**Background**

A warehouse integrator equips small picking halls, in which racks are brought to the packers. It needs a low, driverless mobile robot that drives under a storage rack, raises it, carries it and sets it down. In other halls the integrator wants to put its own top units on the same base. Racks and charging docks are already in place.

**Goals**

- Carry 200 kg, with the load's centre up to 50 mm off the deck's middle and 300 mm above the deck.
- Travel at 1.5 m/s and turn on the spot within a 900 mm circle.
- Raise a rack within 5 s, and keep it up without power.
- Work an 8-hour shift on one charge.
- Work among people, to ISO 3691-4. Moving parts must not trap hands.
- The lifting unit comes off whole, to make room for another top.
- One person changes the battery within 10 minutes.
- Build cost below €9,000.

**Constraints**

- 300 robots a year.
- Racks: underside 330 mm above the floor, legs 600 mm apart inside. Their feet must rise at least 25 mm.
- Dock: two contacts with their centres 91 mm above the floor and 46 mm apart, 54 V, 15 A.
- Floor: dry indoor concrete with hollows and steps of up to 5 mm. The robot must also start against a step, laden.
- Mass at most 120 kg, for the workshop's small crane.
- The maker is a sheet-metal and machining shop. All forming and moulding tools together may cost €60,000. Two fitters assemble with hand tools.

**Design reasoning**

Directions: x across, y rearward, z up; the origin is on the floor between the drive wheels.

## What rack and load ask

1. **Height.** The deck stands at 305 mm lowered and 365 raised. That leaves 25 mm under the 330 mm rack and lifts its feet by 35, or by 30 with the robot in a 5 mm hollow. The deck plate is 10 mm aluminium; one of 5 mm would lift them only 25 from the hollow and leave nothing for sag. The lift must give its 60 mm stroke between its base at z 198 and the deck frame at z 291.

2. **Loads.** Robot and load weigh 303 kg. The lift moves 200 kg and a deck of about 14 kg: 214 × 9.81 = 2.10 kN. With the load 50 mm off both ways, one corner of the lift takes about 880 N at either end of the stroke.

## Keeping both drive tyres on the floor

3. **Wheel layout.** Two driven wheels on the middle axis turn the robot on the spot, and four casters steady it. Six wheels on a rigid frame would leave a drive wheel hanging over a hollow. Sprung drive wheels between fixed casters would need 630 N a tyre for the laden grip chosen below. Together that is 1,260 N, but the empty robot weighs 1,010 N, so it would rise off its casters.

   Instead, each drive wheel shares a rocker with a rear caster, and the front casters share a rocking beam. The frame stands on three pins. The rocker's pin lies 150 mm behind the axle and 108 before the caster's swivel, so 108/258 = 42% of the pin's load goes to the tyre. Grip grows with payload.

4. **Rocker.** A spring adds a base load: 3.9 N/mm × 44 mm = 170 N on a 245 mm arm, or 42 N m. A tyre then bears an estimated 375 N empty and 630 N laden. The rocker swings ±2.5°, which is 6.5 mm at the tyre. It is milled from 25 mm aluminium. Its C45 pin sees about 1.2 kN at 14 mm from the collar: 16,800 / 677 mm³ = 25 MPa.

5. **Drive.** A 400 W servo gives 1.27 N m × 15, less losses, or 17 N m. At an 80 mm radius, two wheels push with 425 N, so 303 kg can gain 1.4 m/s². Each tyre needs friction of 212/630 = 0.34. At 180 rpm the speed is 1.51 m/s. The reducer bears 45 N m peak and 2.5 kN radially.

   Motor and reducer lie in line with the wheel, which is dished over the reducer. The motors' tails end 16 mm apart. Lengthwise motors would need a bevel stage and take room from battery or electronics.

## A 60 mm lift that rests on metal

6. **Principle.** A scissor lift with 400 mm arms, closed to 40 mm between its pins, needs about 2.10 kN / 0.1 = 21 kN of thrust at the start. Four screws need four nuts, four thrust bearings and a drive round all of them. I use two cross shafts with four cranks of 30 mm throw. Half a turn gives the stroke, and both ends are dead centres, so the load rests on metal with the motor off. Between them the motor's brake holds.

7. **Torque.** Halfway up, the cranks need 2.10 kN × 0.03 m = 63 N m, or about 71 with friction. The 160:1 gearbox gives 44 N m, doubled by chains from 12 to 24 teeth and less losses: 84 N m. At 45°/s a stroke takes 4 s. Halfway up, the crank tips stand 30 mm to the rear. A load 50 mm forward and 50 mm to one side then puts 491 × (1 + 50/134 + 80/142) N and a share of the deck on one corner, or 985 N. One motor for all four corners also serves the cost aim.

8. **Guidance.** Cam followers run in C-shaped tracks of wear steel, whose hooks hold the deck down when the robot brakes with an off-centre load. Four 16 mm rods in ball bushings take side forces.

## A frame and covers for 300 a year

9. **Frame.** Tabbed walls and a floor of 5 mm S235 are laser cut, bent where needed and welded. A cast frame would eat into the tool budget. The top plate is an open frame, through which the electric units come out.

10. **Covers.** Moulding tools for the large shells would take most of the €60,000. Front and rear shell are vacuum formed in 3 mm ABS to one shape and differ only in trimming. Only the two housing caps and the vent panel get injection moulds, in aluminium.

## People, energy and leads

11. **Protection.** A safety scanner looks forward through a slot at z 135 to 162. Safety edges run round both ends, and two stop buttons sit at the sides. Nothing looks rearward yet, so reversing is held to 80 mm/s. I estimate that a touch then uses 9 of the edge's 15.5 mm. A switch strip under the deck's rim stops the sinking deck on a hand.

12. **Supply.** A 48 V, 20 Ah pack holds 960 Wh. An estimated 96 W over 8 hours takes 768. The pack slides in from the rear and plugs itself in; its hatch carries the dock contacts.

13. **Leads.** Motor leads run free from motor to drive, so that they follow the rockers. The deck strip's lead is clipped above its loop. Leads pass the walls in rubber grommets.

**Bought:** servos, reducers, casters, bearings, chains, sprockets, battery, drives, scanner, cameras, computer, safety controller.

## Making

- Frame, deck carrier and lift base: laser-cut S235. Threads that must line up are cut after welding.
- Rockers, bearing blocks and pivot block: milled aluminium, with fitted bores cut in one set-up.
- Crank shafts: C45, turned, with all keyways milled in one set-up and seats ground in line.
- Wheels: turned steel hubs, grooved and knurled to key the cast polyurethane tyre.
- Shells and top cover: vacuum formed, then routed.

## Assembly and service

1. Weld and coat the frame; fit the front beam with its casters.
2. Fit battery runners and electric units, then slide each drive unit on from the side and draw its spring down by a bolt from below.
3. Fit rails, boards, scanner and top plate, then shells, skirts and cover; slide in the battery.
4. Build the lift on a bench, tension its chains, and bolt it on with eight M6 and two dowels.
5. Hook on the tracks, close the housing and screw down the deck.

For service, turn the cranks 35° back and lift the deck off by eight screws. The module's bolts, the chains and, under a clear shield, the boards lie below.

## Check against the brief

- **200 kg, 50 mm off, 300 mm high:** to be tested. With the load 50 mm aft, the front casters stay down to an estimated 1.7 m/s², against 1.6 from the brakes. The margin is thin, so laden ramps are held to 0.4. When braking, each front caster bears about 0.8 kN of its rated 0.98.
- **1.5 m/s:** met, 1.51 on new tyres; the servo's 3,000 rpm would give them 1.68, which leaves room for wear.
- **900 mm circle:** met, 775; the longer base that the steps call for must stay within it.
- **Lift within 5 s:** met by the drive's speed, 4 s.
- **Held without power:** met, by dead centres and brake.
- **8-hour shift:** to be tested; 768 of 960 Wh.
- **ISO 3691-4 and hands:** missed while a rack is raised, carried or set down; the rest is to be tested and assessed. Slow reversing is the price of one scanner. A carried rack's legs stand outside the edges and would strike first, behind or, in a turn, at the sides. Further scanners must therefore cover rear and both sides; their number, their places beside the battery drawer and their price have to be worked out. The switch strip feels only what lies under the deck. Nothing yet guards a hand between the rising deck and the rack, or under a rack's foot being set down; guards for both must be found.
- **Lifting unit off whole:** missed. Through key holes in the deck a long 5 mm key reaches the module's eight bolts, which the deck would otherwise cover. But the module's leads can be unplugged only under the deck, so it still comes off first by its eight screws. A lead coupling within reach must let the unit go in one piece; its place and the leads' way to it have to be worked out.
- **Battery in 10 minutes:** to be tested; four screws hold the drawer.
- **Racks:** height 305 and width 500 met. Feet rise 35 on a level floor, and 365 − 330 − 5 = 30 from a hollow; how much of the 5 mm then to spare goes in sag is to be tested. The thick deck plate that this takes costs about 3 kg.
- **Dock:** contact places met, centres at 91 and 46 apart; charging at 54 V, 15 A to be tested.
- **Hollows of 5 mm:** met; the tyre follows 6.5.
- **Steps of 5 mm from rest:** missed with the load forward. The 55 mm casters must then cross rolling. With a centred load I estimate 27 N m a wheel and friction of 0.6, to be tested. Larger front casters must cure the miss, in a base up to (900 − 775) / 2 = 62 mm longer at each end, as front wall and bumper leave them no room to swivel. Their size, and the room they take from beam and scanner, have to be worked out.
- **120 kg:** estimated 103; further scanners, hand guards, larger casters and the longer base come on top. To be weighed.
- **€9,000 and €60,000 of tools:** not costed; parts, labour and tools must be priced before release. Formed shells of one shape, only three injection moulds, a single lift motor and, so far, a single scanner serve them.
- **300 a year, two fitters, hand tools:** to be tested; the lift is built apart on a bench. The hours that each robot takes aren't known yet and must be worked out.

I haven't yet drawn further scanners, hand guards, larger front casters, longer base and lead coupling into the model that follows. They hold up its release.

design.py (build123d, millimetres) builds the pieces and their assembly, and ends with product, the parts list, where each made piece names the folder of its shop programs. Its other words: bodies: what moves as one, the first standing still; joins: how the copies of a body hold; joints: a tree, each at 0 in the pose drawn; stops: copies that meet at the end of a range; loops: pins that close a linkage; couples: gears, screws, belts and cables; rolls: how it runs on the floor; springs: their two ends; cables: drawn only; order: each copy with the way it comes from, and how far; show: about six seconds of the product at work; along: threaded on before the wire is fixed; carries: the load of its use; yearly: how many are made in a year; spec: the ratings, loads, sizes and flows of such a product; drives: what moves each axis; tools: tool points with their payload; unit: two parts of one bought reducer or screw. Part 1 of 5:

FILE: design.py
"""Lifting mobile robot for 200 kg. x is across, y rearward, z up; the origin lies on the floor between the drive wheels."""
import functools
import math

from build123d import *


# ---------------------------------------------------------------- Outside of the base
WIDTH = 500
LENGTH = 740
VEE = 10  # each half of a nose is swept back by this angle
BUMPER_Z, BUMPER_H, BUMPER_R, BUMPER_NOSE_R = 34, 15, 96, 130
WALL, SEAM = 3, 0.6  # thickness of the formed covers and the gap between them
SHELL_W, SHELL_Z, SHELL_TOP, SHELL_LEAN = 238, 53, 172, 3  # widths of covers are half widths
SHELL_R, SHELL_NOSE_R = 84, 118
SHELL_EDGE_R = 4  # the hot sheet rounds the upper edge
SHELL_LIP_W = 202  # inner edge of the flange under the light strip
SHELL_BLOCK, SHELL_INSERT, SHELL_WASHER = (20, 20, 8), (6, 8), (12, 4.3, 1)  # width, height and reach behind its screw of a block in a shell's foot
RESET_AT = (138, 145)  # reset button, beside the battery hatch
SKIRT_TOP, SKIRT_X, SKIRT_SLANT, SKIRT_R, SKIRT_SCREW_Z = 110, 144, 16, 8, 64
SLOT_Z, SLOT_TOP = 135, 162
SLOT_END, SLOT_END_R = (246, -222), 25  # round ends of the scanner slot
STRIP_W, STRIP_TOP = 231.2, 184
STRIP_T, TAPE_T, TAPE_H, TAPE_LEAD_Y = 6, 2, 8, 164
COVER_TOP, COVER_RIM_Z, COVER_KNEE_W, COVER_KNEE_R = 196, 185.6, 207.5, 40
COVER_SCREW = (90, 248)  # under the housing caps
PLUG_D, PLUG_H, PLUG_X = 26, 0.8, 182  # blanking plugs over the threads for four M8 lifting eyes
PLUG_Y, PLUG_HOLE, DRIVER_HOLE = 265, 22, 13  # beyond the housing's corners, where a DIN 580 eye turns freely
HOIST_PAD = (20, 8)  # under the top plate, for 14 of thread
VENT_X, VENT_END, VENT_SLOT_X, VENT_PITCH, VENT_SLOTS, VENT_SLOT = 80, 228, 86.5, 5.85, 21, (2, 12)
VENT_DEPTH, VENT_WALL, VENT_BOSSES = (22, 11), 2, [(92, 9.5), (92, -9.5), (215, 0)]
SOUND_X, SOUND_PITCH, SOUND_COLUMNS, SOUND_Z, SOUND_D = -48, 9.6, 12, (149.5, 157), 2.5
SOUND_SLOT = (62, 10)  # behind the lidar
STOP_D, STOP_X, STOP_H = 27, 243, 9.5
STOP_TRAVEL, SWITCH_PLATE, SWITCH_PLATE_SCREW, SWITCH_WINDOW_H = 2.5, (53, 26, 3), 20, 29
SWITCH_WINDOW_RUN = 9  # the windows in the shells have the round ends of the scanner slot, this far from their middle
LIDAR_W, LIDAR_SHOULDER, LIDAR_HOOD = 102, 141, (32, 38)
LIDAR_Y, LIDAR_Z, LIDAR_TOP, LIDAR_SCREW, LIDAR_BRACKET_T = -282, 101, 180, 34, 4

# ---------------------------------------------------------------- Outside of the lift
HOUSING_W, HOUSING_R, HOUSING_NOSE_R, HOUSING_LEAN = 170.5, 70, 130, 0.7
HOUSING_Z, HOUSING_KNEE, HOUSING_TOP, HOUSING_TUCK = 197, 207, 288, 22
HOUSING_L = 315  # half length
CAP_Y, CAP_WALL, CAP_LIP = 230, 2.5, 30  # parting of the end caps, their wall and lower lip
CAP_DRAFT = 0.6  # upper and lower face lean for the mould
CAP_FILLET = CAP_WALL / 2  # in the inside corners
CAP_BRACKET_Y, CAP_BOSSES, CAP_FOOT_SCREW = 276, [(92, 240), (92, 270)], (35, 220)
POD_W, POD_TOP, POD_R = 121, 294, 4
EYE_D, EYE_Z = 22, 264
DEPTH_EYE, DEPTH_EYE_Z, RECESS_MOUTH, RECESS_MOUTH_Z = (80, 18), 228.5, (104, 31), 226
RECESS_BLEND, CAP_HEEL_X, CAP_HEEL_D = 3, 151, 20
RECESS_DEPTH, EYE_SCREW, DEPTH_EYE_SCREW = 12, 11, 22.5
LID_W, LID_T = 162.5, 2
LID_SCREW_X, LID_SCREW_Y, PANEL_SCREW = 157, (-190, 0, 190), (143, 221)
DECK_W, DECK_TOP, CARRIER_Z, CARRIER_T, DECK_NOTCH_W = 172.5, 305, 291, 3, 127
MAT_T, DECK_END_SCREW, DECK_END_SINK = 1, (105, 270), (7, 1)  # sunk by 1, so that the screw fills the carrier's thread
DECK_KEY_HOLE = 7  # over the module's bolts, for a long 5 mm key
CARRIER_W, CARRIER_GAP = 152, 0.5  # the rim outside the steel carrier is a switch strip
DECK_LEAD_Y, DECK_LEAD_SLOT, DECK_GROMMET = -32, (22, 5), (-135, -10)  # way of the strip's lead
DECK_LEAD_D, DECK_CLIP_Z, DECK_LEAD_NOTCH = 2.5, 279, (10, 3)  # a clip grips the lead above its slack loop and holds it clear in a notch of the skirt
DECK_SKIRT_X, DECK_SKIRT_Y, DECK_SKIRT_Z = 149, 214, 218

# ---------------------------------------------------------------- Frame
PLATE, FLOOR_Z, FRAME_TOP, TOP_T, THIN = 5, 34, 187, 6, 2
SIDE_X, SIDE_FLANGE_X, CROSS_Y = 150, 192, 185  # inner faces and ends of the walls
TUNNEL_X, TUNNEL_Y, TUNNEL_END, TUNNEL_FLANGE_X = 83, 42, 326, 110  # battery tunnel
TAB_PLAY, TOP_TAB_PLAY = 0.2, 3  # the top plate goes on after welding and coating, and clears the tabs
SIDE_TAB, FRONT_TAB, REAR_TAB, TUNNEL_TABS = (150, 30), (55, 30), (190, 24), [(90, 14), (202, 20)]  # middle and length
DRIVE_WINDOW, SIDE_WINDOW = (96, 132), (152, 128, 40, 60)
POST_X, POST_W, POST_T, POST_Z, POST_HOLE, SHELL_SCREW_X = 225, 70, 4, 126, 23, 210  # shell posts
LUG_W, LUG_Z = 35, (54, 74)  # lugs for the skirt screws
BOSS, BOSS_Y, BOSS_TAB = (136, 53, 20), 112, 20  # length, height and thickness of the boss behind a rocker's pin
BOSS_WINDOW, BOSS_TAP = (94, 60, 21), 8  # middle, length and height; depth of the threads in its top
TOP_L, TOP_R, TOP_SCREW_X, TOP_SCREW_Y = 277, 12, 176, (45, 165)
MODULE_BOLT_X, MODULE_BOLT_Y, MODULE_DOWEL = 143, (80, 205), (115, 205)  # face for top modules
DOWEL_D, DOWEL_L, DOWEL_HOLE, DOWEL_SLIP = 8, 12, 7.98, 8.05  # ISO 2338 m6, pressed on one side and free on the other
DOWEL_SLOT = (12, 8.2)  # the module's second dowel lies in a slot that points at the first
WHEEL_WELL, BEAM_WELL = (9, 174), (-251, 136, 52)  # middle and size of openings in the floor
FLOOR_WINDOW_Y, FLOOR_WINDOW = (115, 245), (90, 100)  # under the battery
TOP_WINDOW, TOP_TONGUE = (296, 368), 16  # every electric unit lifts out through it; tongues hold the module's bolts
SERVICE_Y, SERVICE_WINDOW = -116, (156, 128)  # both boards lie under the service window
SHIELD, SHIELD_T, SHIELD_SCREW, SHIELD_SLOT = (168, 156), 1.5, (74, 71), (10, 38)  # cover of the service window
PANEL_HOLE, PANEL_FLAT, LUG_HOLE = 16.2, 7.1, 26  # for 16 mm switches, whose flat lies this far from the axis, and the charging lugs
RAIL_W, RAIL = 234.5, 15
RAIL_H = 13  # 1 lower than the shell's edge, so that the rail draws off under it
RAIL_SCREW_X, SHELL_FOOT_X, RAIL_CORNER_SCREW_X = 82, 126, 188
RAIL_SCREW_Y, EDGE_LEAD_Y, EDGE_LEAD_Z, EDGE_LEAD_D = 160, 142, 45, 5.5
RAIL_END, SIDE_RAIL_SCREW = 126, 110  # a short rail beside each wheel comes off by itself
LIDAR_FOOT_SCREW, NICHE_FLOOR_SCREWS, NICHE_ROOF_SCREWS = (25, 84), [(70, 121), (190, 121)], [(75, 177), (125, 177)]
BROW_REST = (110, -313)
GROMMET_D, FRONT_GROMMET, REAR_GROMMET = 16, (93, 98), (124, 108)
CLIP_X, CLIP_Y, CLIP_Z = 145, (-40, 25, 90), 153  # cable clips on the side walls

# ---------------------------------------------------------------- Casters and beam
CASTER_X, CASTER_D, CASTER_W, TRAIL = 142, 55, 28, 22
CASTER_ANGLES = (-142, 80, 180, 172)  # from trailing: front left, front right, rear left, rear right
CASTER_Y, REAR_CASTER_Y, CASTER_H, CASTER_PLATE, CASTER_HOLES, CASTER_WELL, PAD_T = 245, 258, 75, 64, 50, 112, 6
CASTER_PAD, CASTER_PAD_T, CASTER_PAD_SCREW, CASTER_PAD_DOWEL = 72, 8, 14, 7  # under the tail of a rocker
PIVOT_Z, BELLY_Z, BELLY_W, BEAM_SLOPE, PIVOT_WASHER_D = 39, 18.5, 27, 34, 39
BEAM_ROCK, BEAM_STOP, PIVOT_WASHER_T = 3, (40, 55), 3
STOP_PIN, STOP_PIN_SEAT, STOP_PIN_DEPTH, STOP_PIN_VENT = (12, 40), 11.97, 24, 8  # ISO 8734 m6
BLOCK_SCREW_X = 53
BLOCK_W, BLOCK_TOP, BLOCK_TONGUE_R, BLOCK_SCREW_Y, BLOCK_BOLT = 62, 72, 18, -202, (24, 51)
ARM_T = 25  # beam and rockers share pin, bushes and pivot washer
SPOT_FACE_D, SHIM_D, SHIM_T = 32, 28, 1  # the beam's plate is 24.3 to 26.3 as rolled (EN 10029), so its hub is faced to 23 and a DIN 988 shim lies on each side
PIN_D, PIN_PILOT, PIN_COLLAR, PIN_PLAY, PIN_BORE = 20, (16, 4), (30, 4.5), 0.2, 12.2
BUSH_D, BUSH_L, BUSH_FLANGE = 23, 10, (30, 1.5)
LEAD_IN, TAP_DEPTH = 0.5, 14  # chamfer at bores, seats and shaft ends; depth of blind threads

# ---------------------------------------------------------------- Drive units
WHEEL_X, WHEEL_W = 189, 28  # inner face and width of the tread
WHEEL_D, RIM_D, DISH_D, WEB = 160, 148, 134, (14, 7)  # the web lies 14 inside and is 7 thick
RIM_GROOVE, RIM_GROOVES = (4, 2), (7, 21)  # width, depth and places of the grooves that key the tyre
HUB_PILOT, HUB_CIRCLE, HUB_SCREWS = 20, 35, 6
# Each rocker carries a drive wheel ahead of its pin and a rear caster behind it, so the frame stands on three pins; a spring on its nose presses the wheel down with 42 N m.
# A tyre bears 375 N empty and 630 N at 300 kg: 495 N with the load 130 forward, and 300 N with it 130 to the other side, where that rear caster just lifts.
# With the load's centre 665 high the front casters stay down to 2.5 m/s2 (rated torque gives 1.4, the brakes 1.6); with it 50, 100 and 130 aft, to 1.7, 0.95 and 0.48. Laden ramps are 0.4.
# In an emergency stop both tyres grip with the load up to 55 to a side. From rest, a 5 mm step takes 27 N m a wheel and a friction of 0.6; with the load forward it is crossed rolling.
ROCKER_ARM, ROCKER_PIN_Z, ROCKER_SWING, ROCKER_RING_R, ROCKER_EYE_R, ROCKER_FILLET = 150, 62, 2.5, 48, 18, 11
TAIL_H, TAIL_KNEE, TAIL_END, TAIL_PLAY = 28, 174, 285, 2
NOSE_H, NOSE_END, NOSE_HOLE = 15, -110, 15
SPRING_Y, SPRING_D, SPRING_WIRE, SPRING_COILS, SPRING_FREE, SPRING_L = -95, 26, 2.8, 13, 106, 62  # 3.9 N/mm, 170 N as fitted
STEM_D, STEM_GUIDE, STEM_HEAD, STEM_BORE, STEM_BOLT_L = 12, 19, (27, 4), 7, 60  # the bolt reaches the stem with the spring free
BUFFER_D, BUFFER_T = 24, 4
WHEEL_RATIO, REDUCER_D, REDUCER_CIRCLE, REDUCER_FLANGE, REDUCER_NECK = 15, 70, 84, (76, 10), 23
MOTOR_FRAME, MOTOR_PILOT, MOTOR_CIRCLE, MOTOR_SHAFT, MOTOR_FLANGE_T = 60, 50, 70, 14, 8  # 60 mm servo flange
WHEEL_STATOR_L, LIFT_STATOR_L, BRAKE_L, ENCODER_L, MOTOR_PLUG = 70, 48, 28, 22, (11, 35.5)

# ---------------------------------------------------------------- Lift
STROKE = 60
LIFT_BASE_W, LIFT_BASE_L = 164, 229
SHAFT_Y, SHAFT_Z, SHAFT_D, JOURNAL_D, CRANK_SEAT_D = 141.7, 247, 25, 20, 18  # spaced for chains of 48 links
BEARING_X, BEARING_D, BEARING_W, BEARING_SEAT, BEARING_LIP_D = 86, 42, 12, 41.975, 36  # 6004 in an N7 seat
PILLOW_T, PILLOW_W, PILLOW_TOP, PILLOW_SCREW, PILLOW_SLIDE = 16, 52, 285, 32, 4  # the blocks slide to tension the chains
PILLOW_FOOT, PILLOW_WAIST, PILLOW_HIP, PILLOW_FILLET = (78, 14), 35, 12, 6.5  # the waist leaves room for the heads of the foot screws
NUT_BAR = (11, 76, 6)  # slides under the lift base with its block
JACK_LUG, JACK_TAB, JACK_Y, JACK_Z = (16, 18, 6), 10, 97, 207  # a bolt in each lug pushes its block outward
JACK_BOLT_L = 12
STEADY_BORE, STEADY_W = 25, 9  # 6905 at the pinion's outer end
CRANK_X, CRANK_T, CRANK_HUB_R, CRANK_TIP_R, CRANK_EYE, CRANK_CHAMFER = 112, 15, 20, 12, 10.02, 0.3
CRANK_KEY, SPROCKET_KEY, SPROCKET_KEY_X = (6, 6, 14, 3.5), (8, 7, 40, 4), -60  # DIN 6885: width, height, length, depth in the shaft
KEY_PLAY = (0.02, 0.3)  # beside and above a key
ROLLER_D, ROLLER_W, ROLLER_STUD = 22, 12, 10  # KR22
TRACK_X, TRACK_T, TRACK_L, TRACK_WINDOW, TRACK_SCREW = 127.8, 12, 80, (38, 32), 28
TRACK_SHIFT, TRACK_PLAY, HOOK_T, HOOK_TIP = 13.5, 0.2, 7, 6  # the track's middle lies behind its shaft, the hook's tip before it
CHAIN_PITCH, CHAIN_ROLLER, CHAIN_X, BIG_TEETH, SMALL_TEETH = 9.525, 6.35, (-62, -77), 24, 12  # ISO 06B-1
LIFT_RATIO, GEARBOX_X, GEARBOX_L, GEARBOX_PILOT, GEARBOX_CIRCLE = 160, -42, 86, 40, 52
MOUNT_T, MOUNT_W, MOUNT_TOP, MOUNT_SCREW, MOUNT_COUNTERBORE = 12, 72, 280, 27, (10, 5)
COLUMN_AT, COLUMN_D, COLUMN_CIRCLE, COLUMN_LIP, COLUMN_MOUTH, COLUMN_TAP, END_PLAY = (114, 66), 44, 36, 1.7, 22, 10, 0.5
ROD_D, ROD_L, BUSHING_D, BUSHING_L = 16, 100, 28, 37  # LM16UU
SPACER_WALL, SPACER_L, ROD_FLANGE, ROD_FLANGE_SCREW = 1.5, 45.4, (26, 48, 8), 16

# ---------------------------------------------------------------- Electrics
BATTERY_W, BATTERY_Y, BATTERY_Z, BATTERY_H, BATTERY_WELL, BATTERY_SCREW = 163, 45, 55, 110, (120, 86, 34), (75, 44)
RUNNER_X = 66
RUNNER_W, RUNNER_Y, RUNNER_SCREW, RUNNER_RAMP = 20, (55, 324), 35, (20, 5)
GUIDE, GUIDE_Y, GUIDE_SCREW_Y, GUIDE_GAP = (16, 20), (150, 306), (230, 280), 1  # strips over the battery, which keep it level as it is drawn
HATCH_T, HATCH_SCREW, HATCH_WINDOW_X = 4, (101, 38), 113
CHARGE_Z, CHARGE_BLOCK, CHARGE_SCREW_X, CONTACT, CONTACT_X, CONTACT_POCKET, CONTACT_TAP = 91, (112, 40, 16), 49, (34, 26, 12), 23, 10, 7.5
SLEEVE_D, SLEEVE_HOLE = 7, 7.2  # copper sleeve between a contact and its lug
HANDLE_Z, HANDLE_SPAN, HANDLE_REACH, HANDLE_BAR, HANDLE_OUT, SWITCH_Z = 157, 126, 41, 8, 11, 134  # swung out, it leaves 118 x 48 for the hand
HANDLE_EYE, HANDLE_SCREW = (10, 18), (51, 152)
SHELF_SCREW_X = 92
SHELF_X, SHELF_TOP, SHELF_Y, SHELF_SCREW_Y, BOARD_Z = 80, 100, (-183, -57), (-165, -75), 108
BOARD_L, BOARD_T, BOARD_EDGE = 150, 1.6, 5
CONTROL_Y, CONTROL_W, POWER_Y, POWER_W = -147, 68, -84, 54
COMPUTER_Y, COMPUTER, COMPUTER_EAR = -122, (124, 100, 46), 69
CONTACTOR_X, CONTACTOR_Y, CONTACTOR, CONTACTOR_EAR = -127, (-144, -82), (40, 34, 46), 23
CONVERTER_AT, CONVERTER, SERVO_AT, SERVO, BOX_EAR = (128, -111), (36, 100, 40), (109, 117), (38, 100, 28), 56
LIFT_SERVO_AT, SERVO_SOCKETS = (22, 82), (-38, -19, 0, 19, 38)  # motor, encoder, supply, bus, switches or speed output
FAN_X, FAN, FAN_HOLES, GUARD_T = 118, (40, 10), 32, 1.5
SPEAKER, SPEAKER_SCREW, RADIO_AT, RADIO, RADIO_EAR = (116, 26, 14), (25, 173), (156, 150), (64, 56, 24), 38
WALL_BOX, WALL_BOX_Y, WALL_BOX_EAR, WALL_BOX_SOCKET_X = (20, 74, 48), 93, 43, 135  # safety controller and brake chopper stand on the pivot bosses
SAFETY_SOCKETS, CHOPPER_SOCKET = {"left speed": 63, "lidar": 75, "board": 87, "deck": 99, "right speed": 111, "reset": 123}, 75
USB_HUB, USB_HUB_Y, USB_HUB_EAR, USB_HUB_PORT = (50, 14, 18), -202.5, 31, 16  # feeds both cameras and joins them to one data lead
REVERSE_SPEED = 80  # mm/s; the robot then stops within the rubber of its rear safety edge
EAR_T = 2  # mounting flanges of the bought boxes
DOCK_AT, DOCK_PLUG, DOCK_BODY, DOCK_FLANGE, DOCK_SCREW = (-26, 153), (46, 14, 20), (54, 22, 18), (76, 24, 4), 33  # the battery plugs itself in
BRIDGE_H, DOCK_WINDOW = 40, (52, 20)
COMPUTER_PORTS, COMPUTER_PORT_Z = (-46, -24, 31, 50), 22  # supply and bus, cameras, radio, lidar
PORT_PLUG, PORT_NOSE, PORT_PLUG_TOP = (14, 12, 22), (11, 6, 6), 12  # angled plugs, whose leads rise behind the shelf
CONTACTOR_POLES, CONTACTOR_COIL, CONVERTER_SOCKETS, RADIO_PORT = [(-6, -9), (-6, 9)], (12, 0), [(0, -15), (0, 35)], (20, -10)
SOCKET_H, POLE_PITCH, LUG_OFFSET = 8, 7.2, 6.5
CONTROL_PLUGS = {  # about the middle of the board
    "left stop": (57, -20.5), "right stop": (-57, -20.5), "left fan": (44, -20.5), "right fan": (-44, -20.5), "speaker": (0, -13),
    "front light": (66, -5), "rear light": (-66, -5), "front edge": (66, 6), "rear edge": (-66, 6), "release": (66, 18), "service": (-66, 19), "supply": (57, 24),
    "safety": (-25, -20.5), "hub": (66, -14), "coil 1": (-55, -8), "coil 2": (-55, 12),
    "computer": (-52, 27), "right drive": (-34, 27), "battery": (-14, 27), "lift drive": (8, 27), "left drive": (36, 27)}
POWER_PLUGS = {"battery": (-38, 14), "contactors": (-58, 0), "right drive": (0, 14), "lift drive": (22, 14), "left drive": (44, 14), "converter": (62, -11),
               "precharge": (-57, -20), "chopper": (40, -20)}
STANDOFF, CLINCH_HOLE = {3: 4.2, 4: 7.1}, 4.2  # holes for self-clinching standoffs, by thread, and for M3 nuts
REDUCER_BEARINGS, REDUCER_SEAL, REDUCER_NOSE = (45, 55), 62, 69  # from the motor's face
PINION_L, PINION_HUB, SPROCKET_HUB, SPROCKET_SCREW, END_SWITCH_X = 24, 26, (54, 25.4), 13, 103


def sin(angle):
    return math.sin(math.radians(angle))


def cos(angle):
    return math.cos(math.radians(angle))


def tan(angle):
    return math.tan(math.radians(angle))


# ---------------------------------------------------------------- Sizes that follow
BASE_REACH = (LENGTH / 2 - BUMPER_NOSE_R) * cos(VEE) + BUMPER_NOSE_R - WIDTH / 2  # a nose face lies this much further out than a side
HOUSING_REACH = (HOUSING_L - HOUSING_NOSE_R) * cos(VEE) + HOUSING_NOSE_R - HOUSING_W
FLOOR_TOP = FLOOR_Z + PLATE
FRAME_MID = (FLOOR_TOP + FRAME_TOP) / 2
FRONT_Y = -CROSS_Y - PLATE
MODULE_Z = FRAME_TOP + TOP_T
LIFT_Z = MODULE_Z + PLATE
SLOT_MID = (SLOT_Z + SLOT_TOP) / 2
POST_Y = CROSS_Y + PLATE - POST_W / 2
PANEL_X = POST_X + SWITCH_PLATE[2]
LUG_Y = CROSS_Y + LUG_W / 2
RAIL_TOP = FLOOR_TOP + RAIL_H
BOSS_X, BOSS_TOP = SIDE_X - BOSS[2] / 2, FLOOR_TOP + BOSS[1]
AXLE_Z = WHEEL_D / 2
ROCKER_X = SIDE_X + PLATE + PIN_COLLAR[1] + BUSH_FLANGE[1]
ROCKER_MID = ROCKER_X + ARM_T / 2
TAIL_Z = CASTER_H + CASTER_PAD_T
TAIL_SLOT = [round(z + e * ((CROSS_Y + PLATE - ROCKER_ARM) * tan(ROCKER_SWING) + TAIL_PLAY), 1) for z, e in ((TAIL_Z, -1), (TAIL_Z + TAIL_H, 1))]
NOSE_Z = round(FLOOR_TOP + BUFFER_T + (ROCKER_ARM - SPRING_Y + BUFFER_D / 2) * tan(ROCKER_SWING), 1)  # at the lower end of its swing the nose lies on the buffer
SPRING_Z = NOSE_Z + NOSE_H
STEM_STOP = round(SPRING_Z - FLOOR_TOP + (ROCKER_ARM - SPRING_Y + STEM_GUIDE / 2) * tan(ROCKER_SWING), 1)  # at the upper end it meets this shoulder
STEM_L = SPRING_Z + SPRING_L + STEM_HEAD[1] - FLOOR_TOP
MOTOR_X = ROCKER_X - REDUCER_FLANGE[1] - REDUCER_NECK
HUB_X = WHEEL_X + WEB[0]
PIN_L = PIN_COLLAR[1] + 2 * BUSH_FLANGE[1] + ARM_T + PIN_PLAY
BLOCK_Y = -CASTER_Y + ARM_T / 2 + BUSH_FLANGE[1] + PIN_COLLAR[1]
BEAM_STOP_HOLE = round(STOP_PIN[0] + 2 * math.dist(BEAM_STOP, (0, PIVOT_Z)) * sin(BEAM_ROCK), 1)
THROW = STROKE / 2
TRACK_H = CARRIER_Z - (SHAFT_Z - THROW + ROLLER_D / 2)
TRACK_GAP, HOOK_X, TRACK_SLOT_END = ROLLER_D + TRACK_PLAY, -TRACK_SHIFT - HOOK_TIP, THROW + PILLOW_SLIDE / 2 + END_PLAY - TRACK_SHIFT
SHAFT_END = CRANK_X + CRANK_T
ROD_TOP = CARRIER_Z - ROD_FLANGE[2]
COLUMN_H = ROD_TOP - END_PLAY - LIFT_Z
GUIDE_Z = BATTERY_Z + BATTERY_H + GUIDE_GAP + GUIDE[1] / 2
DECK_Z = CARRIER_Z + CARRIER_T
HATCH_Y = TUNNEL_END + HATCH_T
HATCH_WINDOW_TOP = BATTERY_Z + BATTERY_H + 1
BATTERY_MID = BATTERY_Z + BATTERY_H / 2
BRIDGE_Y = TUNNEL_Y - PLATE
PORT_Y = COMPUTER_Y + COMPUTER[1] / 2 + 3
RECESS_Y = -HOUSING_L + RECESS_DEPTH
PINION_X = GEARBOX_X - MOUNT_T - 3
PINION_SCREW = PINION_X - sum(CHAIN_X) / 2
LIDAR_PLUG = (22, LIDAR_Y + LIDAR_W / 2 + 10, LIDAR_Z + 11)
SPEAKER_AT = (SOUND_X + SOUND_PITCH * (SOUND_COLUMNS - 1) / 2, sum(SOUND_Z) / 2)
CLEAR = {3: 3.4, 4: 4.5, 5: 5.5, 6: 6.6, 8: 9, 12: 13}  # clearance holes by thread
PITCH = {3: 0.5, 4: 0.7, 5: 0.8, 6: 1, 8: 1.25, 12: 1.75}
SUNK = {d: round(2.24 * d, 2) for d in (3, 5, 6, 8)}  # heads of ISO 10642
SIDES = (1, -1)  # the robot's left and right
ENDS = (-1, 1)  # front, rear


def pair(u, v):
    return [(u, v), (-u, v)]


def four(u, v):
    return pair(u, -v) + pair(u, v)


def ring(d, count, start=0):
    return [(d / 2 * cos(start + 360 * k / count), d / 2 * sin(start + 360 * k / count)) for k in range(count)]


def around(centre, points):
    return [(centre[0] + u, centre[1] + v) for u, v in points]


def nose_y(half, x):
    """Where the front face of the base outline of that half width lies at x."""
    return abs(x) * tan(VEE) - (half + BASE_REACH) / cos(VEE)


def shell_half(z, inset=0):
    return SHELL_W - inset - (z - SHELL_Z) * tan(SHELL_LEAN)


# Hole patterns that two pieces share
RAIL_MID = RAIL_W - RAIL / 2
RAIL_CORNER_R = BUMPER_R + RAIL_MID - WIDTH / 2
RAIL_CORNER = (RAIL_MID - RAIL_CORNER_R, nose_y(RAIL_MID, RAIL_MID) + RAIL_CORNER_R * tan(45 - VEE / 2))  # centre of the rail's corner
RAIL_SCREWS = (pair(RAIL_MID, -RAIL_SCREW_Y) + pair(RAIL_SCREW_X, nose_y(RAIL_MID, RAIL_SCREW_X))
               + pair(RAIL_CORNER_SCREW_X, RAIL_CORNER[1] - math.sqrt(RAIL_CORNER_R ** 2 - (RAIL_CORNER_SCREW_X - RAIL_CORNER[0]) ** 2)))
SHELL_FEET = pair(SHELL_FOOT_X, nose_y(RAIL_MID, SHELL_FOOT_X))  # these screws go on through the rail into the shell's blocks
SHELL_BLOCK_NOSE = shell_half(RAIL_TOP, WALL / cos(SHELL_LEAN)) - RAIL_MID
SHELL_SCREWS = four(SHELL_SCREW_X, POST_Y)
SIDE_RAIL_SCREWS = four(RAIL_MID, SIDE_RAIL_SCREW)
SPRINGS = pair(ROCKER_MID, SPRING_Y)
RUNNER_SCREWS = [p for y in (RUNNER_Y[0] + RUNNER_SCREW, RUNNER_Y[1] - RUNNER_SCREW) for p in pair(RUNNER_X, y)]
SHELF_SCREWS = [p for y in SHELF_SCREW_Y for p in pair(SHELF_SCREW_X, y)]
BOX_SCREWS = (pair(COMPUTER_EAR, COMPUTER_Y) + [(CONTACTOR_X, y + e * CONTACTOR_EAR) for y in CONTACTOR_Y for e in ENDS]
              + [(x, y + e * BOX_EAR) for x, y in (CONVERTER_AT, *pair(*SERVO_AT)) for e in ENDS])
BOARD_SCREWS = [p for y, w in ((CONTROL_Y, CONTROL_W), (POWER_Y, POWER_W)) for p in around((0, y), four(BOARD_L / 2 - BOARD_EDGE, w / 2 - BOARD_EDGE))]
CASTERS = pair(CASTER_X, -CASTER_Y) + pair(CASTER_X, REAR_CASTER_Y)
CASTER_SCREWS = four(CASTER_HOLES / 2, CASTER_HOLES / 2)
CASTER_PAD_SCREWS = [REAR_CASTER_Y + e * CASTER_PAD_SCREW for e in ENDS]
LIFTING_EYES = four(PLUG_X, PLUG_Y)
WALL_BOX_EARS = [(0, e * WALL_BOX_EAR) for e in ENDS]
WALL_BOXES = pair(BOSS_X, WALL_BOX_Y)
TOP_SCREWS = [p for y in TOP_SCREW_Y for p in four(TOP_SCREW_X, y)]
MODULE_BOLTS = [p for y in MODULE_BOLT_Y for p in four(MODULE_BOLT_X, y)]
MODULE_DOWELS = [MODULE_DOWEL, (-MODULE_DOWEL[0], -MODULE_DOWEL[1])]
FAN_SCREWS = [(s * FAN_X + e * FAN_HOLES / 2, SLOT_MID + s * e * FAN_HOLES / 2) for s in SIDES for e in ENDS]
VENT_SCREWS = [p for x, v in VENT_BOSSES for p in pair(x, SLOT_MID + v)]
NICHE_SCREWS = [p for spot in NICHE_FLOOR_SCREWS + NICHE_ROOF_SCREWS for p in pair(*spot)]
RADIO_SCREWS = around(RADIO_AT, pair(RADIO_EAR, 0))
HATCH_SCREWS = around((0, FRAME_MID), four(*HATCH_SCREW))
BATTERY_SCREWS = around((0, BATTERY_MID), four(*BATTERY_SCREW))
COLUMNS = four(*COLUMN_AT)
COLUMN_SCREWS = ring(COLUMN_CIRCLE, 3, 90)
PILLOWS = four(BEARING_X + PILLOW_T / 2, SHAFT_Y) + [(-BEARING_X - PILLOW_T / 2, 0)]  # the fifth steadies the pinion
FOOT_SCREWS = [(x, y + e * PILLOW_SCREW) for x, y in PILLOWS for e in ENDS]
PILLOW_SCREWS, STEADY_SCREWS = FOOT_SCREWS[:-2], FOOT_SCREWS[-2:]
MOUNT_SCREWS = [(GEARBOX_X - MOUNT_T / 2, e * MOUNT_SCREW) for e in ENDS]
JACKS = four(BEARING_X + PILLOW_T / 2, JACK_Y)
USB_HUB_SCREWS = pair(USB_HUB_EAR, USB_HUB_Y)
LIFT_SERVO_SCREWS = around(LIFT_SERVO_AT, pair(BOX_EAR, 0))
SHIELD_SCREWS = around((0, SERVICE_Y), four(*SHIELD_SCREW))
DOCK_SCREWS = around(DOCK_AT, pair(DOCK_SCREW, 0))
TRACK_SCREWS = [(x, y + TRACK_SHIFT + e * TRACK_SCREW) for x, y in four(TRACK_X + TRACK_T / 2, SHAFT_Y) for e in ENDS]
FLANGE_SCREWS = [(x, y + e * ROD_FLANGE_SCREW) for x, y in COLUMNS for e in ENDS]
DECK_SCREWS = TRACK_SCREWS + FLANGE_SCREWS
LID_SCREWS = [p for y in LID_SCREW_Y for p in pair(LID_SCREW_X, y)]
CAP_SCREWS = [p for spot in CAP_BOSSES for p in pair(*spot)]
EYE_SCREWS = [(EYE_SCREW, EYE_Z + EYE_SCREW), (-EYE_SCREW, EYE_Z - EYE_SCREW)]
CAMERA_SCREWS = EYE_SCREWS + pair(DEPTH_EYE_SCREW, DEPTH_EYE_Z)


# ================================================================ Sketch planes and common features
def level(z):
    """Sketch in x and y; extrudes upward."""
    return Plane.XY.offset(z)


def across(y):
    """Sketch in x and z; extrudes forward."""
    return Plane.XZ.offset(-y)


def beside(x):
    """Sketch in y and z; extrudes toward +x."""
    return Plane.YZ.offset(x)


def discs(plane, points, d):
    with BuildSketch(plane, mode=Mode.PRIVATE) as circles:
        with Locations(*points):
            Circle(d / 2)
    return circles.sketch


def pads(plane, points, length, width, radius=0):
    with BuildSketch(plane, mode=Mode.PRIVATE) as rectangles:
        with Locations(*points):
            RectangleRounded(length, width, radius) if radius else Rectangle(length, width)
    return rectangles.sketch


def holes(plane, points, d, depth):
    """Holes that go in against the plane's normal."""
    extrude(discs(plane, points, d), amount=-depth, mode=Mode.SUBTRACT)


def windows(plane, points, length, width, depth, radius=0):
    extrude(pads(plane, points, length, width, radius), amount=-depth, mode=Mode.SUBTRACT)


def blind_threads(plane, points, d, depth):
    """Tapped that deep, with the core hole and the drill's point below."""
    core, below = (d - PITCH[d]) / 2, depth + 3 * PITCH[d]
    tapped = spindle([(0, 0), (d / 2, 0), (d / 2, -depth), (core, -depth), (core, -below), (0, -below - core / tan(59))])
    for u, v in points:
        add(plane * Pos(u, v) * tapped, mode=Mode.SUBTRACT)


def countersinks(plane, points, d, depth):
    """For ISO 10642 heads."""
    head, hole = SUNK[d] / 2, CLEAR[d] / 2
    sunk = spindle([(0, 0), (head, 0), (hole, hole - head), (hole, -depth), (0, -depth)])
    for u, v in points:
        add(plane * Pos(u, v) * sunk, mode=Mode.SUBTRACT)


def spindle(profile):
    """The (radius, z) outline turned about z."""
    with BuildPart(mode=Mode.PRIVATE) as body:
        with BuildSketch(Plane.XZ):
            Polygon(*profile, align=None)
        revolve(axis=Axis.Z)
    return body.part


def corners(sketch, points):
    return [v for v in sketch.vertices() if any(math.dist((v.X, v.Y), p) < 0.01 for p in points)]


def rims(body, *diameters):
    return [e for e in body.edges().filter_by(GeomType.CIRCLE) if any(abs(2 * e.radius - d) < 0.005 for d in diameters)]


def ridges(body, angle=30):
    """Edges at which the faces turn round the body by more than that angle."""
    found = []
    for edge in body.edges():
        middle = edge.position_at(0.5)
        first, *others = [face.normal_at(middle) for face in body.faces() if any(edge.is_same(e) for e in face.edges())]
        if others and first.get_angle(others[0]) > angle and not body.is_inside(middle + (first - others[0]) * 0.2):
            found.append(edge)
    return found


def folded(points, thickness):
    """Section of a bent sheet whose metal lies left of these corners; the inner radius is one thickness."""
    ways = [(Vector(b) - Vector(a)).normalized() for a, b in zip(points, points[1:])]
    lefts = [Vector(-w.Y, w.X) for w in [ways[0], *ways, ways[-1]]]
    far = [tuple(Vector(p) + (a + b) * (thickness / (1 + a.dot(b))))[:2] for p, a, b in zip(points, lefts, lefts[1:])]
    with BuildSketch(mode=Mode.PRIVATE) as section:
        Polygon(*points, *far[::-1], align=None)
        for near, other, a, b in zip(points[1:], far[1:], ways, ways[1:]):
            inner, outer = (other, near) if a.cross(b).Z > 0 else (near, other)
            fillet(corners(section, [inner]), thickness)
            fillet(corners(section, [outer]), 2 * thickness)
    return section.sketch


def symmetric(points):
    """A half outline with its mirror image."""
    return points + [(-u, v) for u, v in points[::-1]]


def hexagon(half, reach):
    nose = (half + reach) / cos(VEE)
    shoulder = nose - half * tan(VEE)
    return [(0, -nose), (half, -shoulder), (half, shoulder), (0, nose), (-half, shoulder), (-half, -shoulder)]


def plan(half, corner_r, nose_r, reach):
    """The outline of the robot from above: straight sides, a V with a round tip at each end."""
    with BuildSketch(mode=Mode.PRIVATE) as outline:
        Polygon(*hexagon(half, reach), align=None)
        fillet([v for v in outline.vertices() if abs(v.X) > 1], corner_r)
        fillet([v for v in outline.vertices() if abs(v.X) < 1], nose_r)
    return outline.sketch


def lower_plan(half):
    """Parallel to the bumper."""
    return plan(half, BUMPER_R + half - WIDTH / 2, BUMPER_NOSE_R + half - WIDTH / 2, BASE_REACH)


def upper_plan(half):
    """Parallel to the light strip."""
    return plan(half, SHELL_R + half - STRIP_W, SHELL_NOSE_R + half - STRIP_W, BASE_REACH)


def housing_plan(half):
    return plan(half, HOUSING_R + half - HOUSING_W, HOUSING_NOSE_R + half - HOUSING_W, HOUSING_REACH)


# ================================================================ Covers of the base
@functools.cache
def hull(inset, z, edge_r=SHELL_EDGE_R):
    """The leaning body of the base, that far under its skin, from z up."""
    with BuildPart(mode=Mode.PRIVATE) as body:
        with BuildSketch(level(z)):
            Polygon(*hexagon(shell_half(z, inset / cos(SHELL_LEAN)), BASE_REACH), align=None)
        extrude(amount=SHELL_TOP - inset - z, taper=SHELL_LEAN)
        fillet([e for e in body.edges() if z + 1 < e.center().Z < SLOT_TOP and abs(e.center().X) > 1], SHELL_R - inset)
        fillet([e for e in body.edges() if z + 1 < e.center().Z < SLOT_TOP and abs(e.center().X) < 1], SHELL_NOSE_R - inset)
        fillet(body.faces().sort_by(Axis.Z)[-1].edges(), edge_r - inset)
    return body.part


def nose_face(x):
    """Upright plane along the front left face, with its origin under the shell's rim at x."""
    return Plane((x, nose_y(SHELL_W, x), 0), x_dir=(cos(VEE), sin(VEE), 0), z_dir=(sin(VEE), -cos(VEE), 0))


@functools.cache
def skirt_zone(gap):
    """The room of the left side skirt, larger by gap."""
    top, low = SKIRT_TOP + gap, SHELL_Z - 5
    knee = ((top - SHELL_Z) * tan(SKIRT_SLANT) - gap, top)
    with BuildPart(mode=Mode.PRIVATE) as zone:
        with BuildSketch(nose_face(SKIRT_X).offset(10)) as end:
            Polygon(((low - SHELL_Z) * tan(SKIRT_SLANT) - gap, low), (130, low), (130, top), knee, align=None)
            fillet(corners(end, [knee]), SKIRT_R)
        extrude(amount=-LENGTH / 2)
        split(bisect_by=Plane.XZ)
        extrude(pads(level(low), [(SHELL_W, -LENGTH / 4)], 100, LENGTH / 2), amount=top - low)
        mirror(about=Plane.XZ)
    return zone.part


@functools.cache
def half_shell():
    with BuildPart(mode=Mode.PRIVATE) as shell:
        add(hull(0, SHELL_Z))
        add(hull(WALL, SHELL_Z - 10), mode=Mode.SUBTRACT)
        split(bisect_by=across(-SEAM / 2))
        with BuildSketch(level(SHELL_TOP)):
            add(upper_plan(SHELL_LIP_W))
        extrude(amount=-WALL - 1, mode=Mode.SUBTRACT)
        add([skirt_zone(SEAM), Rot(0, 0, 180) * skirt_zone(SEAM)], mode=Mode.SUBTRACT)
        holes(level(SHELL_TOP), SHELL_SCREWS[:2], CLEAR[4], WALL + 1)
        with BuildSketch(level(SLOT_MID)):  # windows for the switch plates
            with Locations(*pair(SLOT_END[0], -POST_Y)):
                SlotCenterToCenter(2 * SWITCH_WINDOW_RUN, 2 * SLOT_END_R, rotation=90)
        extrude(amount=SWITCH_WINDOW_H / 2, both=True, mode=Mode.SUBTRACT)
    return shell.part


def make_front_shell():
    with BuildPart() as shell:
        add(half_shell())
        with BuildSketch(level(SLOT_Z)):  # scanner slot
            with Locations((0, SLOT_END[1])):
                Rectangle(WIDTH, LENGTH / 2, align=(Align.CENTER, Align.MAX))
            with Locations(*pair(*SLOT_END)):
                Circle(SLOT_END_R)
        extrude(amount=SLOT_TOP - SLOT_Z, mode=Mode.SUBTRACT)
    return shell.part


def nose_seat(x, z):
    """Plane on the leaning front left face of the base."""
    return Plane((x, nose_y(shell_half(z), x), z), x_dir=(cos(VEE), sin(VEE), 0), z_dir=(sin(VEE) * cos(SHELL_LEAN), -cos(VEE) * cos(SHELL_LEAN), sin(SHELL_LEAN)))


def make_rear_shell():
    """Drawn at the front, like its twin, and turned round in the robot."""
    with BuildPart() as shell:
        add(half_shell())
        with BuildPart(mode=Mode.SUBTRACT):  # window for the battery hatch
            with BuildSketch(nose_face(HATCH_WINDOW_X).offset(10)):
                Rectangle(HATCH_WINDOW_X + 10, HATCH_WINDOW_TOP, align=(Align.MAX, Align.MIN))
            extrude(amount=-40)
            mirror(about=Plane.YZ)
        holes(nose_seat(*RESET_AT).offset(1), [(0, 0)], PANEL_HOLE, WALL + 2)
    return shell.part


def make_shell_block():
    """Is solvent-welded into the foot of a shell and stands on the bumper rail. Its screw lies on the z axis, the shell toward -y."""
    width, height, back = SHELL_BLOCK
    with BuildPart() as block:
        with BuildSketch(beside(0)):
            Polygon((-SHELL_BLOCK_NOSE, 0), (back, 0), (back, height), (height * tan(SHELL_LEAN) - SHELL_BLOCK_NOSE, height), align=None)
        extrude(amount=width / 2, both=True)
        holes(level(height), [(0, 0)], SHELL_INSERT[0], height)
    return block.part


def skirt_seat(side, y, inset=0):
    """Plane on the leaning side of the base at a skirt screw."""
    return Plane((side * shell_half(SKIRT_SCREW_Z, inset), y, SKIRT_SCREW_Z), x_dir=(0, side, 0), z_dir=(side * cos(SHELL_LEAN), 0, sin(SHELL_LEAN)))


def make_side_skirt():
    """Comes off by two screws; with the side rail off too and that side jacked up by 60, the wheel comes out."""
    with BuildPart() as skirt:
        add(hull(0, SHELL_Z))
        add(hull(WALL, SHELL_Z - 10), mode=Mode.SUBTRACT)
        add(skirt_zone(0), mode=Mode.INTERSECT)
        holes(skirt_seat(1, 0).offset(1), pair(LUG_Y, 0), CLEAR[5], WALL + 2)
    return skirt.part


def half_band(outer, inner, z, height, end=SEAM / 2):
    """The front part of the ring between two outlines, up to end from the middle."""
    with BuildPart(mode=Mode.PRIVATE) as band:
        with BuildSketch(level(z)):
            add(outer)
            add(inner, mode=Mode.SUBTRACT)
        extrude(amount=height)
        split(bisect_by=across(-end))
    return band.part


def make_light_strip():
    with BuildPart() as strip:
        add(half_band(upper_plan(STRIP_W), upper_plan(STRIP_W - STRIP_T), SHELL_TOP, STRIP_TOP - SHELL_TOP))
    return strip.part


def make_led_tape():
    inner = STRIP_W - STRIP_T - 0.3
    with BuildPart() as tape:
        add(half_band(upper_plan(inner), upper_plan(inner - TAPE_T), SHELL_TOP, TAPE_H))
    return tape.part


def cover_body(inset, z):
    """The dome of the top cover, that far under its skin, from z up."""
    slope = math.degrees(math.atan2(COVER_TOP - COVER_RIM_Z, STRIP_W - COVER_KNEE_W))
    rim_z = COVER_RIM_Z - inset * tan(45 - slope / 2)
    with BuildPart(mode=Mode.PRIVATE) as body:
        for half, height in ((STRIP_W - inset + (rim_z - z) * tan(SHELL_LEAN), z), (STRIP_W - inset, rim_z), (COVER_KNEE_W - inset * tan(slope / 2), COVER_TOP - inset)):
            with BuildSketch(level(height)):
                add(upper_plan(half))
        loft(ruled=True)
        fillet(body.edges().filter_by_position(Axis.Z, rim_z - 0.01, rim_z + 0.01), SHELL_EDGE_R - inset)
        fillet(body.faces().sort_by(Axis.Z)[-1].edges(), COVER_KNEE_R - inset)
    return body.part

def make_top_cover():
    with BuildPart() as cover:
        add(cover_body(0, SHELL_TOP))
        add(cover_body(WALL, SHELL_TOP - 1), mode=Mode.SUBTRACT)
        split(bisect_by=level(STRIP_TOP + SEAM / 2))
        windows(level(COVER_TOP), [(0, 0)], 2 * LIFT_BASE_W + 2, 2 * LIFT_BASE_L + 2, 2 * WALL, 6)
        holes(level(COVER_TOP), four(*COVER_SCREW), CLEAR[5], 2 * WALL)
        holes(level(COVER_TOP), LIFTING_EYES, PLUG_HOLE, 2 * WALL)
        holes(level(COVER_TOP), SHELL_SCREWS, DRIVER_HOLE, 3 * WALL)  # the shells come off with cover and lift in place
    return cover.part


def make_cover_plug():
    """Its head lies on z = 0."""
    head, body = PLUG_D / 2, PLUG_HOLE / 2 + 0.1
    return spindle([(0, PLUG_H), (head - 1.5, PLUG_H), (head, 0.2), (head, 0), (body, 0), (body, 0.8 - WALL), (body - 0.6, 0.2 - WALL), (body - 2, 0.2 - WALL), (body - 2, -0.6), (0, -0.6)])


def vent_body(inset):
    """Wedge of a vent panel, that far under its skin; it lies on y = 0 with its middle at z = 0."""
    slope = (VENT_DEPTH[0] - VENT_DEPTH[1]) / (VENT_END - VENT_X)
    with BuildPart(mode=Mode.PRIVATE) as body:
        extrude(pads(across(0), [((VENT_X + VENT_END) / 2, 0)], VENT_END - VENT_X - 2 * inset, SLOT_TOP - SLOT_Z - 0.2 - 2 * inset), amount=VENT_DEPTH[0], taper=1)
        split(bisect_by=Plane((VENT_X, inset - VENT_DEPTH[0], 0), z_dir=(-slope, 1, 0)))
    return body.part


def make_vent_panel():
    with BuildPart() as bosses:
        extrude(discs(across(0), VENT_BOSSES, 5.4), amount=VENT_DEPTH[0], taper=-0.5)
        add(vent_body(VENT_WALL / 2), mode=Mode.INTERSECT)
    with BuildPart() as room:
        add(vent_body(VENT_WALL))
        fillet([e for e in room.edges() if e.center().Y < -1], VENT_WALL / 2)
    with BuildPart() as panel:
        add(vent_body(0))
        add(room.part, mode=Mode.SUBTRACT)
        add(bosses.part)
        extrude(discs(across(0), VENT_BOSSES, 2.35), amount=9.5, taper=0.5, mode=Mode.SUBTRACT)
        windows(across(-VENT_DEPTH[0]), [(VENT_SLOT_X + k * VENT_PITCH, 0) for k in range(VENT_SLOTS)], *VENT_SLOT, VENT_DEPTH[0])
    return panel.part


def niche_plate(z, edge):
    """Floor or roof of the scanner slot: its seen face lies at z, and a flange on the front wall reaches to edge."""
    section = [(-LENGTH / 2, z), (FRONT_Y, z), (FRONT_Y, edge)]
    with BuildPart(mode=Mode.PRIVATE) as plate:
        with BuildSketch(beside(0)):
            add(folded(section if edge > z else section[::-1], THIN))
        extrude(amount=WIDTH / 2, both=True)
        with BuildSketch(level(SHELL_Z)):
            add(plan(shell_half(z + THIN, WALL + SEAM), SHELL_R - WALL, SHELL_NOSE_R - WALL, BASE_REACH))
        extrude(amount=MODULE_Z, mode=Mode.INTERSECT)
        windows(level(MODULE_Z), pair(WIDTH / 2, FRONT_Y), 2 * (WIDTH / 2 - SHELL_LIP_W + 4), 14, MODULE_Z)
    return plate.part


def make_scanner_floor():
    with BuildPart() as floor:
        add(niche_plate(SLOT_Z, NICHE_FLOOR_SCREWS[0][1] - 8))
        windows(level(SLOT_Z), [(0, LIDAR_Y)], LIDAR_W + 2, LIDAR_W + 2, THIN, 13)
        holes(across(FRONT_Y - THIN), NICHE_SCREWS[:4], CLEAR[4], THIN)
    return floor.part


def make_scanner_roof():
    with BuildPart() as roof:
        add(niche_plate(SLOT_TOP, NICHE_ROOF_SCREWS[0][1] + 8))
        holes(level(SLOT_TOP + THIN), [(0, LIDAR_Y)], 2 * LIDAR_HOOD[1] + 4, THIN)
        holes(level(SLOT_TOP + THIN), pair(*BROW_REST), STANDOFF[4], THIN)
        holes(across(FRONT_Y - THIN), NICHE_SCREWS[4:], CLEAR[4], THIN)
    return roof.part


def make_bumper_rail():
    with BuildPart() as rail:
        add(half_band(lower_plan(RAIL_W), lower_plan(RAIL_W - RAIL), FLOOR_TOP, RAIL_H, RAIL_END))
        holes(level(RAIL_TOP), RAIL_SCREWS, 5, RAIL_H)
        holes(level(RAIL_TOP), SHELL_FEET, CLEAR[5], RAIL_H)
        holes(beside(RAIL_W), [(-EDGE_LEAD_Y, EDGE_LEAD_Z)], EDGE_LEAD_D, RAIL)  # lead of the safety edge
    return rail.part


def make_side_rail():
    with BuildPart() as rail:
        extrude(pads(level(FLOOR_TOP), [(RAIL_MID, 0)], RAIL, 2 * (RAIL_END - SEAM)), amount=RAIL_H)
        holes(level(RAIL_TOP), SIDE_RAIL_SCREWS[::2], 5, RAIL_H)
    return rail.part


@functools.cache
def bumper_ring():
    with BuildPart(mode=Mode.PRIVATE) as edge:
        with BuildSketch(level(BUMPER_Z)):
            add(lower_plan(WIDTH / 2))
        extrude(amount=BUMPER_H)
        fillet(edge.edges().group_by(Axis.Z)[0] + edge.edges().group_by(Axis.Z)[-1], BUMPER_H / 2 - 0.3)
        with BuildSketch(level(BUMPER_Z)):
            add(lower_plan(RAIL_W))
        extrude(amount=BUMPER_H, mode=Mode.SUBTRACT)
    return edge.part


def make_safety_edge():
    with BuildPart() as edge:
        add(bumper_ring())
        split(bisect_by=across(-RAIL_END))
    return edge.part


def make_side_bumper():
    """The same rubber section without a switch: the robot can't move sideways at its axle."""
    with BuildPart() as bumper:
        add(bumper_ring())
        extrude(pads(level(BUMPER_Z - 1), [(RAIL_W, 0)], WIDTH / 2, 2 * (RAIL_END - SEAM)), amount=BUMPER_H + 2, mode=Mode.INTERSECT)
    return bumper.part


# ================================================================ Housing and deck of the lift
def housing_half(z):
    return HOUSING_W - (HOUSING_TOP - z) * tan(HOUSING_LEAN)


def housing_body(inset, tucked=True):
    """The housing that far under its skin, with or without the chamfer at its foot."""
    tuck = math.degrees(math.atan2(HOUSING_TUCK, HOUSING_KNEE - HOUSING_Z))
    knee, low = HOUSING_KNEE + inset * tan(tuck / 2), HOUSING_Z - 1
    rows = [(housing_half(knee) - (knee - low) * tan(tuck), low), (housing_half(knee), knee)] if tucked else [(housing_half(low), low)]
    with BuildPart(mode=Mode.PRIVATE) as body:
        for half, z in rows + [(housing_half(POD_TOP + 6), POD_TOP + 6)]:
            with BuildSketch(level(z)):
                add(housing_plan(half - inset))
        loft(ruled=True)
    return body.part


def cap_prism(inset, pod):
    """Upper and lower face of a cap, with the raised centre of the front one."""
    half, low, top, crest = POD_W / 2 - inset, HOUSING_Z + inset, HOUSING_TOP - inset, POD_TOP - inset
    with BuildPart(mode=Mode.PRIVATE) as body:
        with BuildSketch(across(-CAP_Y)) as section:
            Polygon(*symmetric([(WIDTH / 2, low), (WIDTH / 2, top)] + [(half, top), (half, crest)] * pod), align=None)
            if pod and inset:
                fillet(corners(section, pair(half, crest) + pair(half, top)), inset)
            elif pod:
                fillet(corners(section, pair(half, crest)), POD_R)
        extrude(amount=HOUSING_L - CAP_Y + 5, taper=CAP_DRAFT)
    return body.part


def recess(grow):
    """The dish round the depth camera."""
    with BuildPart(mode=Mode.PRIVATE) as dish:
        for y, (length, height), z in ((RECESS_Y + grow, (DEPTH_EYE[0] + 3, DEPTH_EYE[1] + 2), DEPTH_EYE_Z), (-HOUSING_L - 1, RECESS_MOUTH, RECESS_MOUTH_Z)):
            with BuildSketch(across(y)):
                with Locations((0, z)):
                    SlotOverall(length + 2 * grow, height + 2 * grow)
        loft()
    return dish.part


def cap_heels(inset):
    """The round feet in front of a cap's webs, that far under their skin."""
    with BuildPart(mode=Mode.PRIVATE) as heels:
        extrude(discs(level(HOUSING_Z - 1), pair(CAP_HEEL_X, -CAP_Y), CAP_HEEL_D - 2 * inset), amount=HOUSING_KNEE - HOUSING_Z + 2)
    return heels.part


@functools.cache
def cap_skin(front):
    with BuildPart(mode=Mode.PRIVATE) as skin:
        add(housing_body(0))
        with BuildSketch(across(-CAP_Y)):  # webs close the chamfer against the side panels
            Polygon(*symmetric([(housing_half(HOUSING_Z) - 0.5, HOUSING_Z - 1), (housing_half(HOUSING_Z) - 0.5, HOUSING_KNEE + 1)]), align=None)
        extrude(amount=CAP_WALL)
        add(cap_heels(0))
        add(cap_prism(0, front), mode=Mode.INTERSECT)
        if front:
            add(recess(0), mode=Mode.SUBTRACT)
            fillet([e for e in skin.edges(Select.NEW) if e.bounding_box().max.Y < RECESS_Y - 1], RECESS_BLEND)
    return skin.part


def cap_room(front):
    """The hollow of a cap, with round corners at the knee, under the roof, in the heels and round the dish."""
    with BuildPart(mode=Mode.PRIVATE) as room:
        add(housing_body(CAP_WALL))
        add(cap_heels(CAP_WALL))
        add(cap_prism(CAP_WALL, front), mode=Mode.INTERSECT)
        if front:
            add(recess(CAP_WALL), mode=Mode.SUBTRACT)
        fillet([e for e in ridges(room.part) if e.center().Y < -CAP_Y - 1], CAP_FILLET)
    return room.part


def cap(front):
    with BuildPart() as bosses:
        extrude(discs(across(-CAP_BRACKET_Y), CAP_SCREWS, 7), amount=HOUSING_L - CAP_BRACKET_Y, taper=-0.5)
        add(housing_body(CAP_WALL / 2), mode=Mode.INTERSECT)
    with BuildPart() as shell:
        add(cap_skin(front))
        add(cap_room(front), mode=Mode.SUBTRACT)
        add(bosses.part)
        extrude(discs(across(-CAP_BRACKET_Y), CAP_SCREWS, 2.9), amount=20, taper=0.5, mode=Mode.SUBTRACT)
        with BuildSketch(level(HOUSING_Z - 1)):  # open underside
            add(housing_plan(HOUSING_W - CAP_LIP))
        extrude(amount=CAP_WALL + 3, mode=Mode.SUBTRACT)
        if front:
            with BuildSketch(across(RECESS_Y + CAP_WALL + 1)):
                with Locations((0, DEPTH_EYE_Z)):
                    SlotOverall(DEPTH_EYE[0] + SEAM, DEPTH_EYE[1] + SEAM)
            extrude(amount=RECESS_DEPTH, mode=Mode.SUBTRACT)
            holes(across(-HOUSING_L), [(0, EYE_Z)], EYE_D + SEAM, RECESS_DEPTH)
    return shell.part


def make_front_cap():
    return cap(True)


def make_rear_cap():
    """Drawn at the front and turned round in the robot."""
    return cap(False)


def make_side_panel():
    with BuildPart() as panel:
        with BuildSketch(across(0)):
            add(folded([(MODULE_BOLT_X - 8.5, LIFT_Z), (housing_half(LIFT_Z), LIFT_Z), (HOUSING_W, HOUSING_TOP), (DECK_SKIRT_X + 2.5, HOUSING_TOP)], THIN))
        extrude(amount=CAP_Y - SEAM, both=True)
        windows(level(LIFT_Z + THIN), [(MODULE_BOLT_X - 8.5, 0)], 30, 2 * (PANEL_SCREW[1] - 9), THIN, 3)  # room for the tracks and the module's bolts
        holes(level(LIFT_Z + THIN), four(*PANEL_SCREW)[::2], CLEAR[5], THIN)
        holes(level(HOUSING_TOP), LID_SCREWS[::2], CLINCH_HOLE, THIN)
    return panel.part


def make_cap_bracket():
    """Carries a cap and, at the front, both cameras."""
    ear_x, face = CAP_BOSSES[0][0] + 9, across(-CAP_BRACKET_Y)
    with BuildPart() as bracket:
        with BuildSketch(beside(0)):
            add(folded([(-CAP_BRACKET_Y, HOUSING_TOP - 6), (-CAP_BRACKET_Y, LIFT_Z), (10 - CAP_FOOT_SCREW[1], LIFT_Z)], THIN))
        extrude(amount=ear_x, both=True)
        with BuildSketch(face):
            Polygon(*symmetric([(50, HOUSING_Z), (50, LIFT_Z + 12), (ear_x, CAP_BOSSES[0][1] - 8), (ear_x, HOUSING_TOP)]), align=None)
        extrude(amount=-HOUSING_L, mode=Mode.INTERSECT)
        holes(face, CAP_SCREWS, 4.2, THIN)
        holes(face, CAMERA_SCREWS, CLEAR[3], THIN)
        windows(face, [(0, EYE_Z), (0, DEPTH_EYE_Z)], 14, 10, THIN, 2)
        holes(level(LIFT_Z + THIN), four(*CAP_FOOT_SCREW)[:2], CLEAR[5], THIN)
    return bracket.part


def notched_plan(half, z, notch_w, notch_y):
    """Outline of a plate that passes round the raised centre of the housing."""
    with BuildSketch(level(z), mode=Mode.PRIVATE) as outline:
        add(housing_plan(half))
        with Locations((0, -notch_y)):
            RectangleRounded(notch_w, HOUSING_L / 2, 2, align=(Align.CENTER, Align.MAX), mode=Mode.SUBTRACT)
    return outline.sketch


def make_lid():
    with BuildPart() as lid:
        extrude(notched_plan(LID_W, HOUSING_TOP, POD_W + 2, CAP_Y - 1.5), amount=LID_T)
        windows(level(HOUSING_TOP + LID_T), [(0, 0)], 2 * DECK_SKIRT_X + 4, 2 * DECK_SKIRT_Y + 4, LID_T, 6)
        countersinks(level(HOUSING_TOP + LID_T), LID_SCREWS, 3, LID_T)
    return lid.part


def deck_plan(z):
    return notched_plan(DECK_W, z, DECK_NOTCH_W, CAP_Y - 3)


def carrier_plan(gap):
    """Inside the deck's rim, larger by gap."""
    return notched_plan(CARRIER_W + gap, CARRIER_Z, DECK_NOTCH_W + 2 * (DECK_W - CARRIER_W - gap), DECK_SKIRT_Y + THIN + gap)
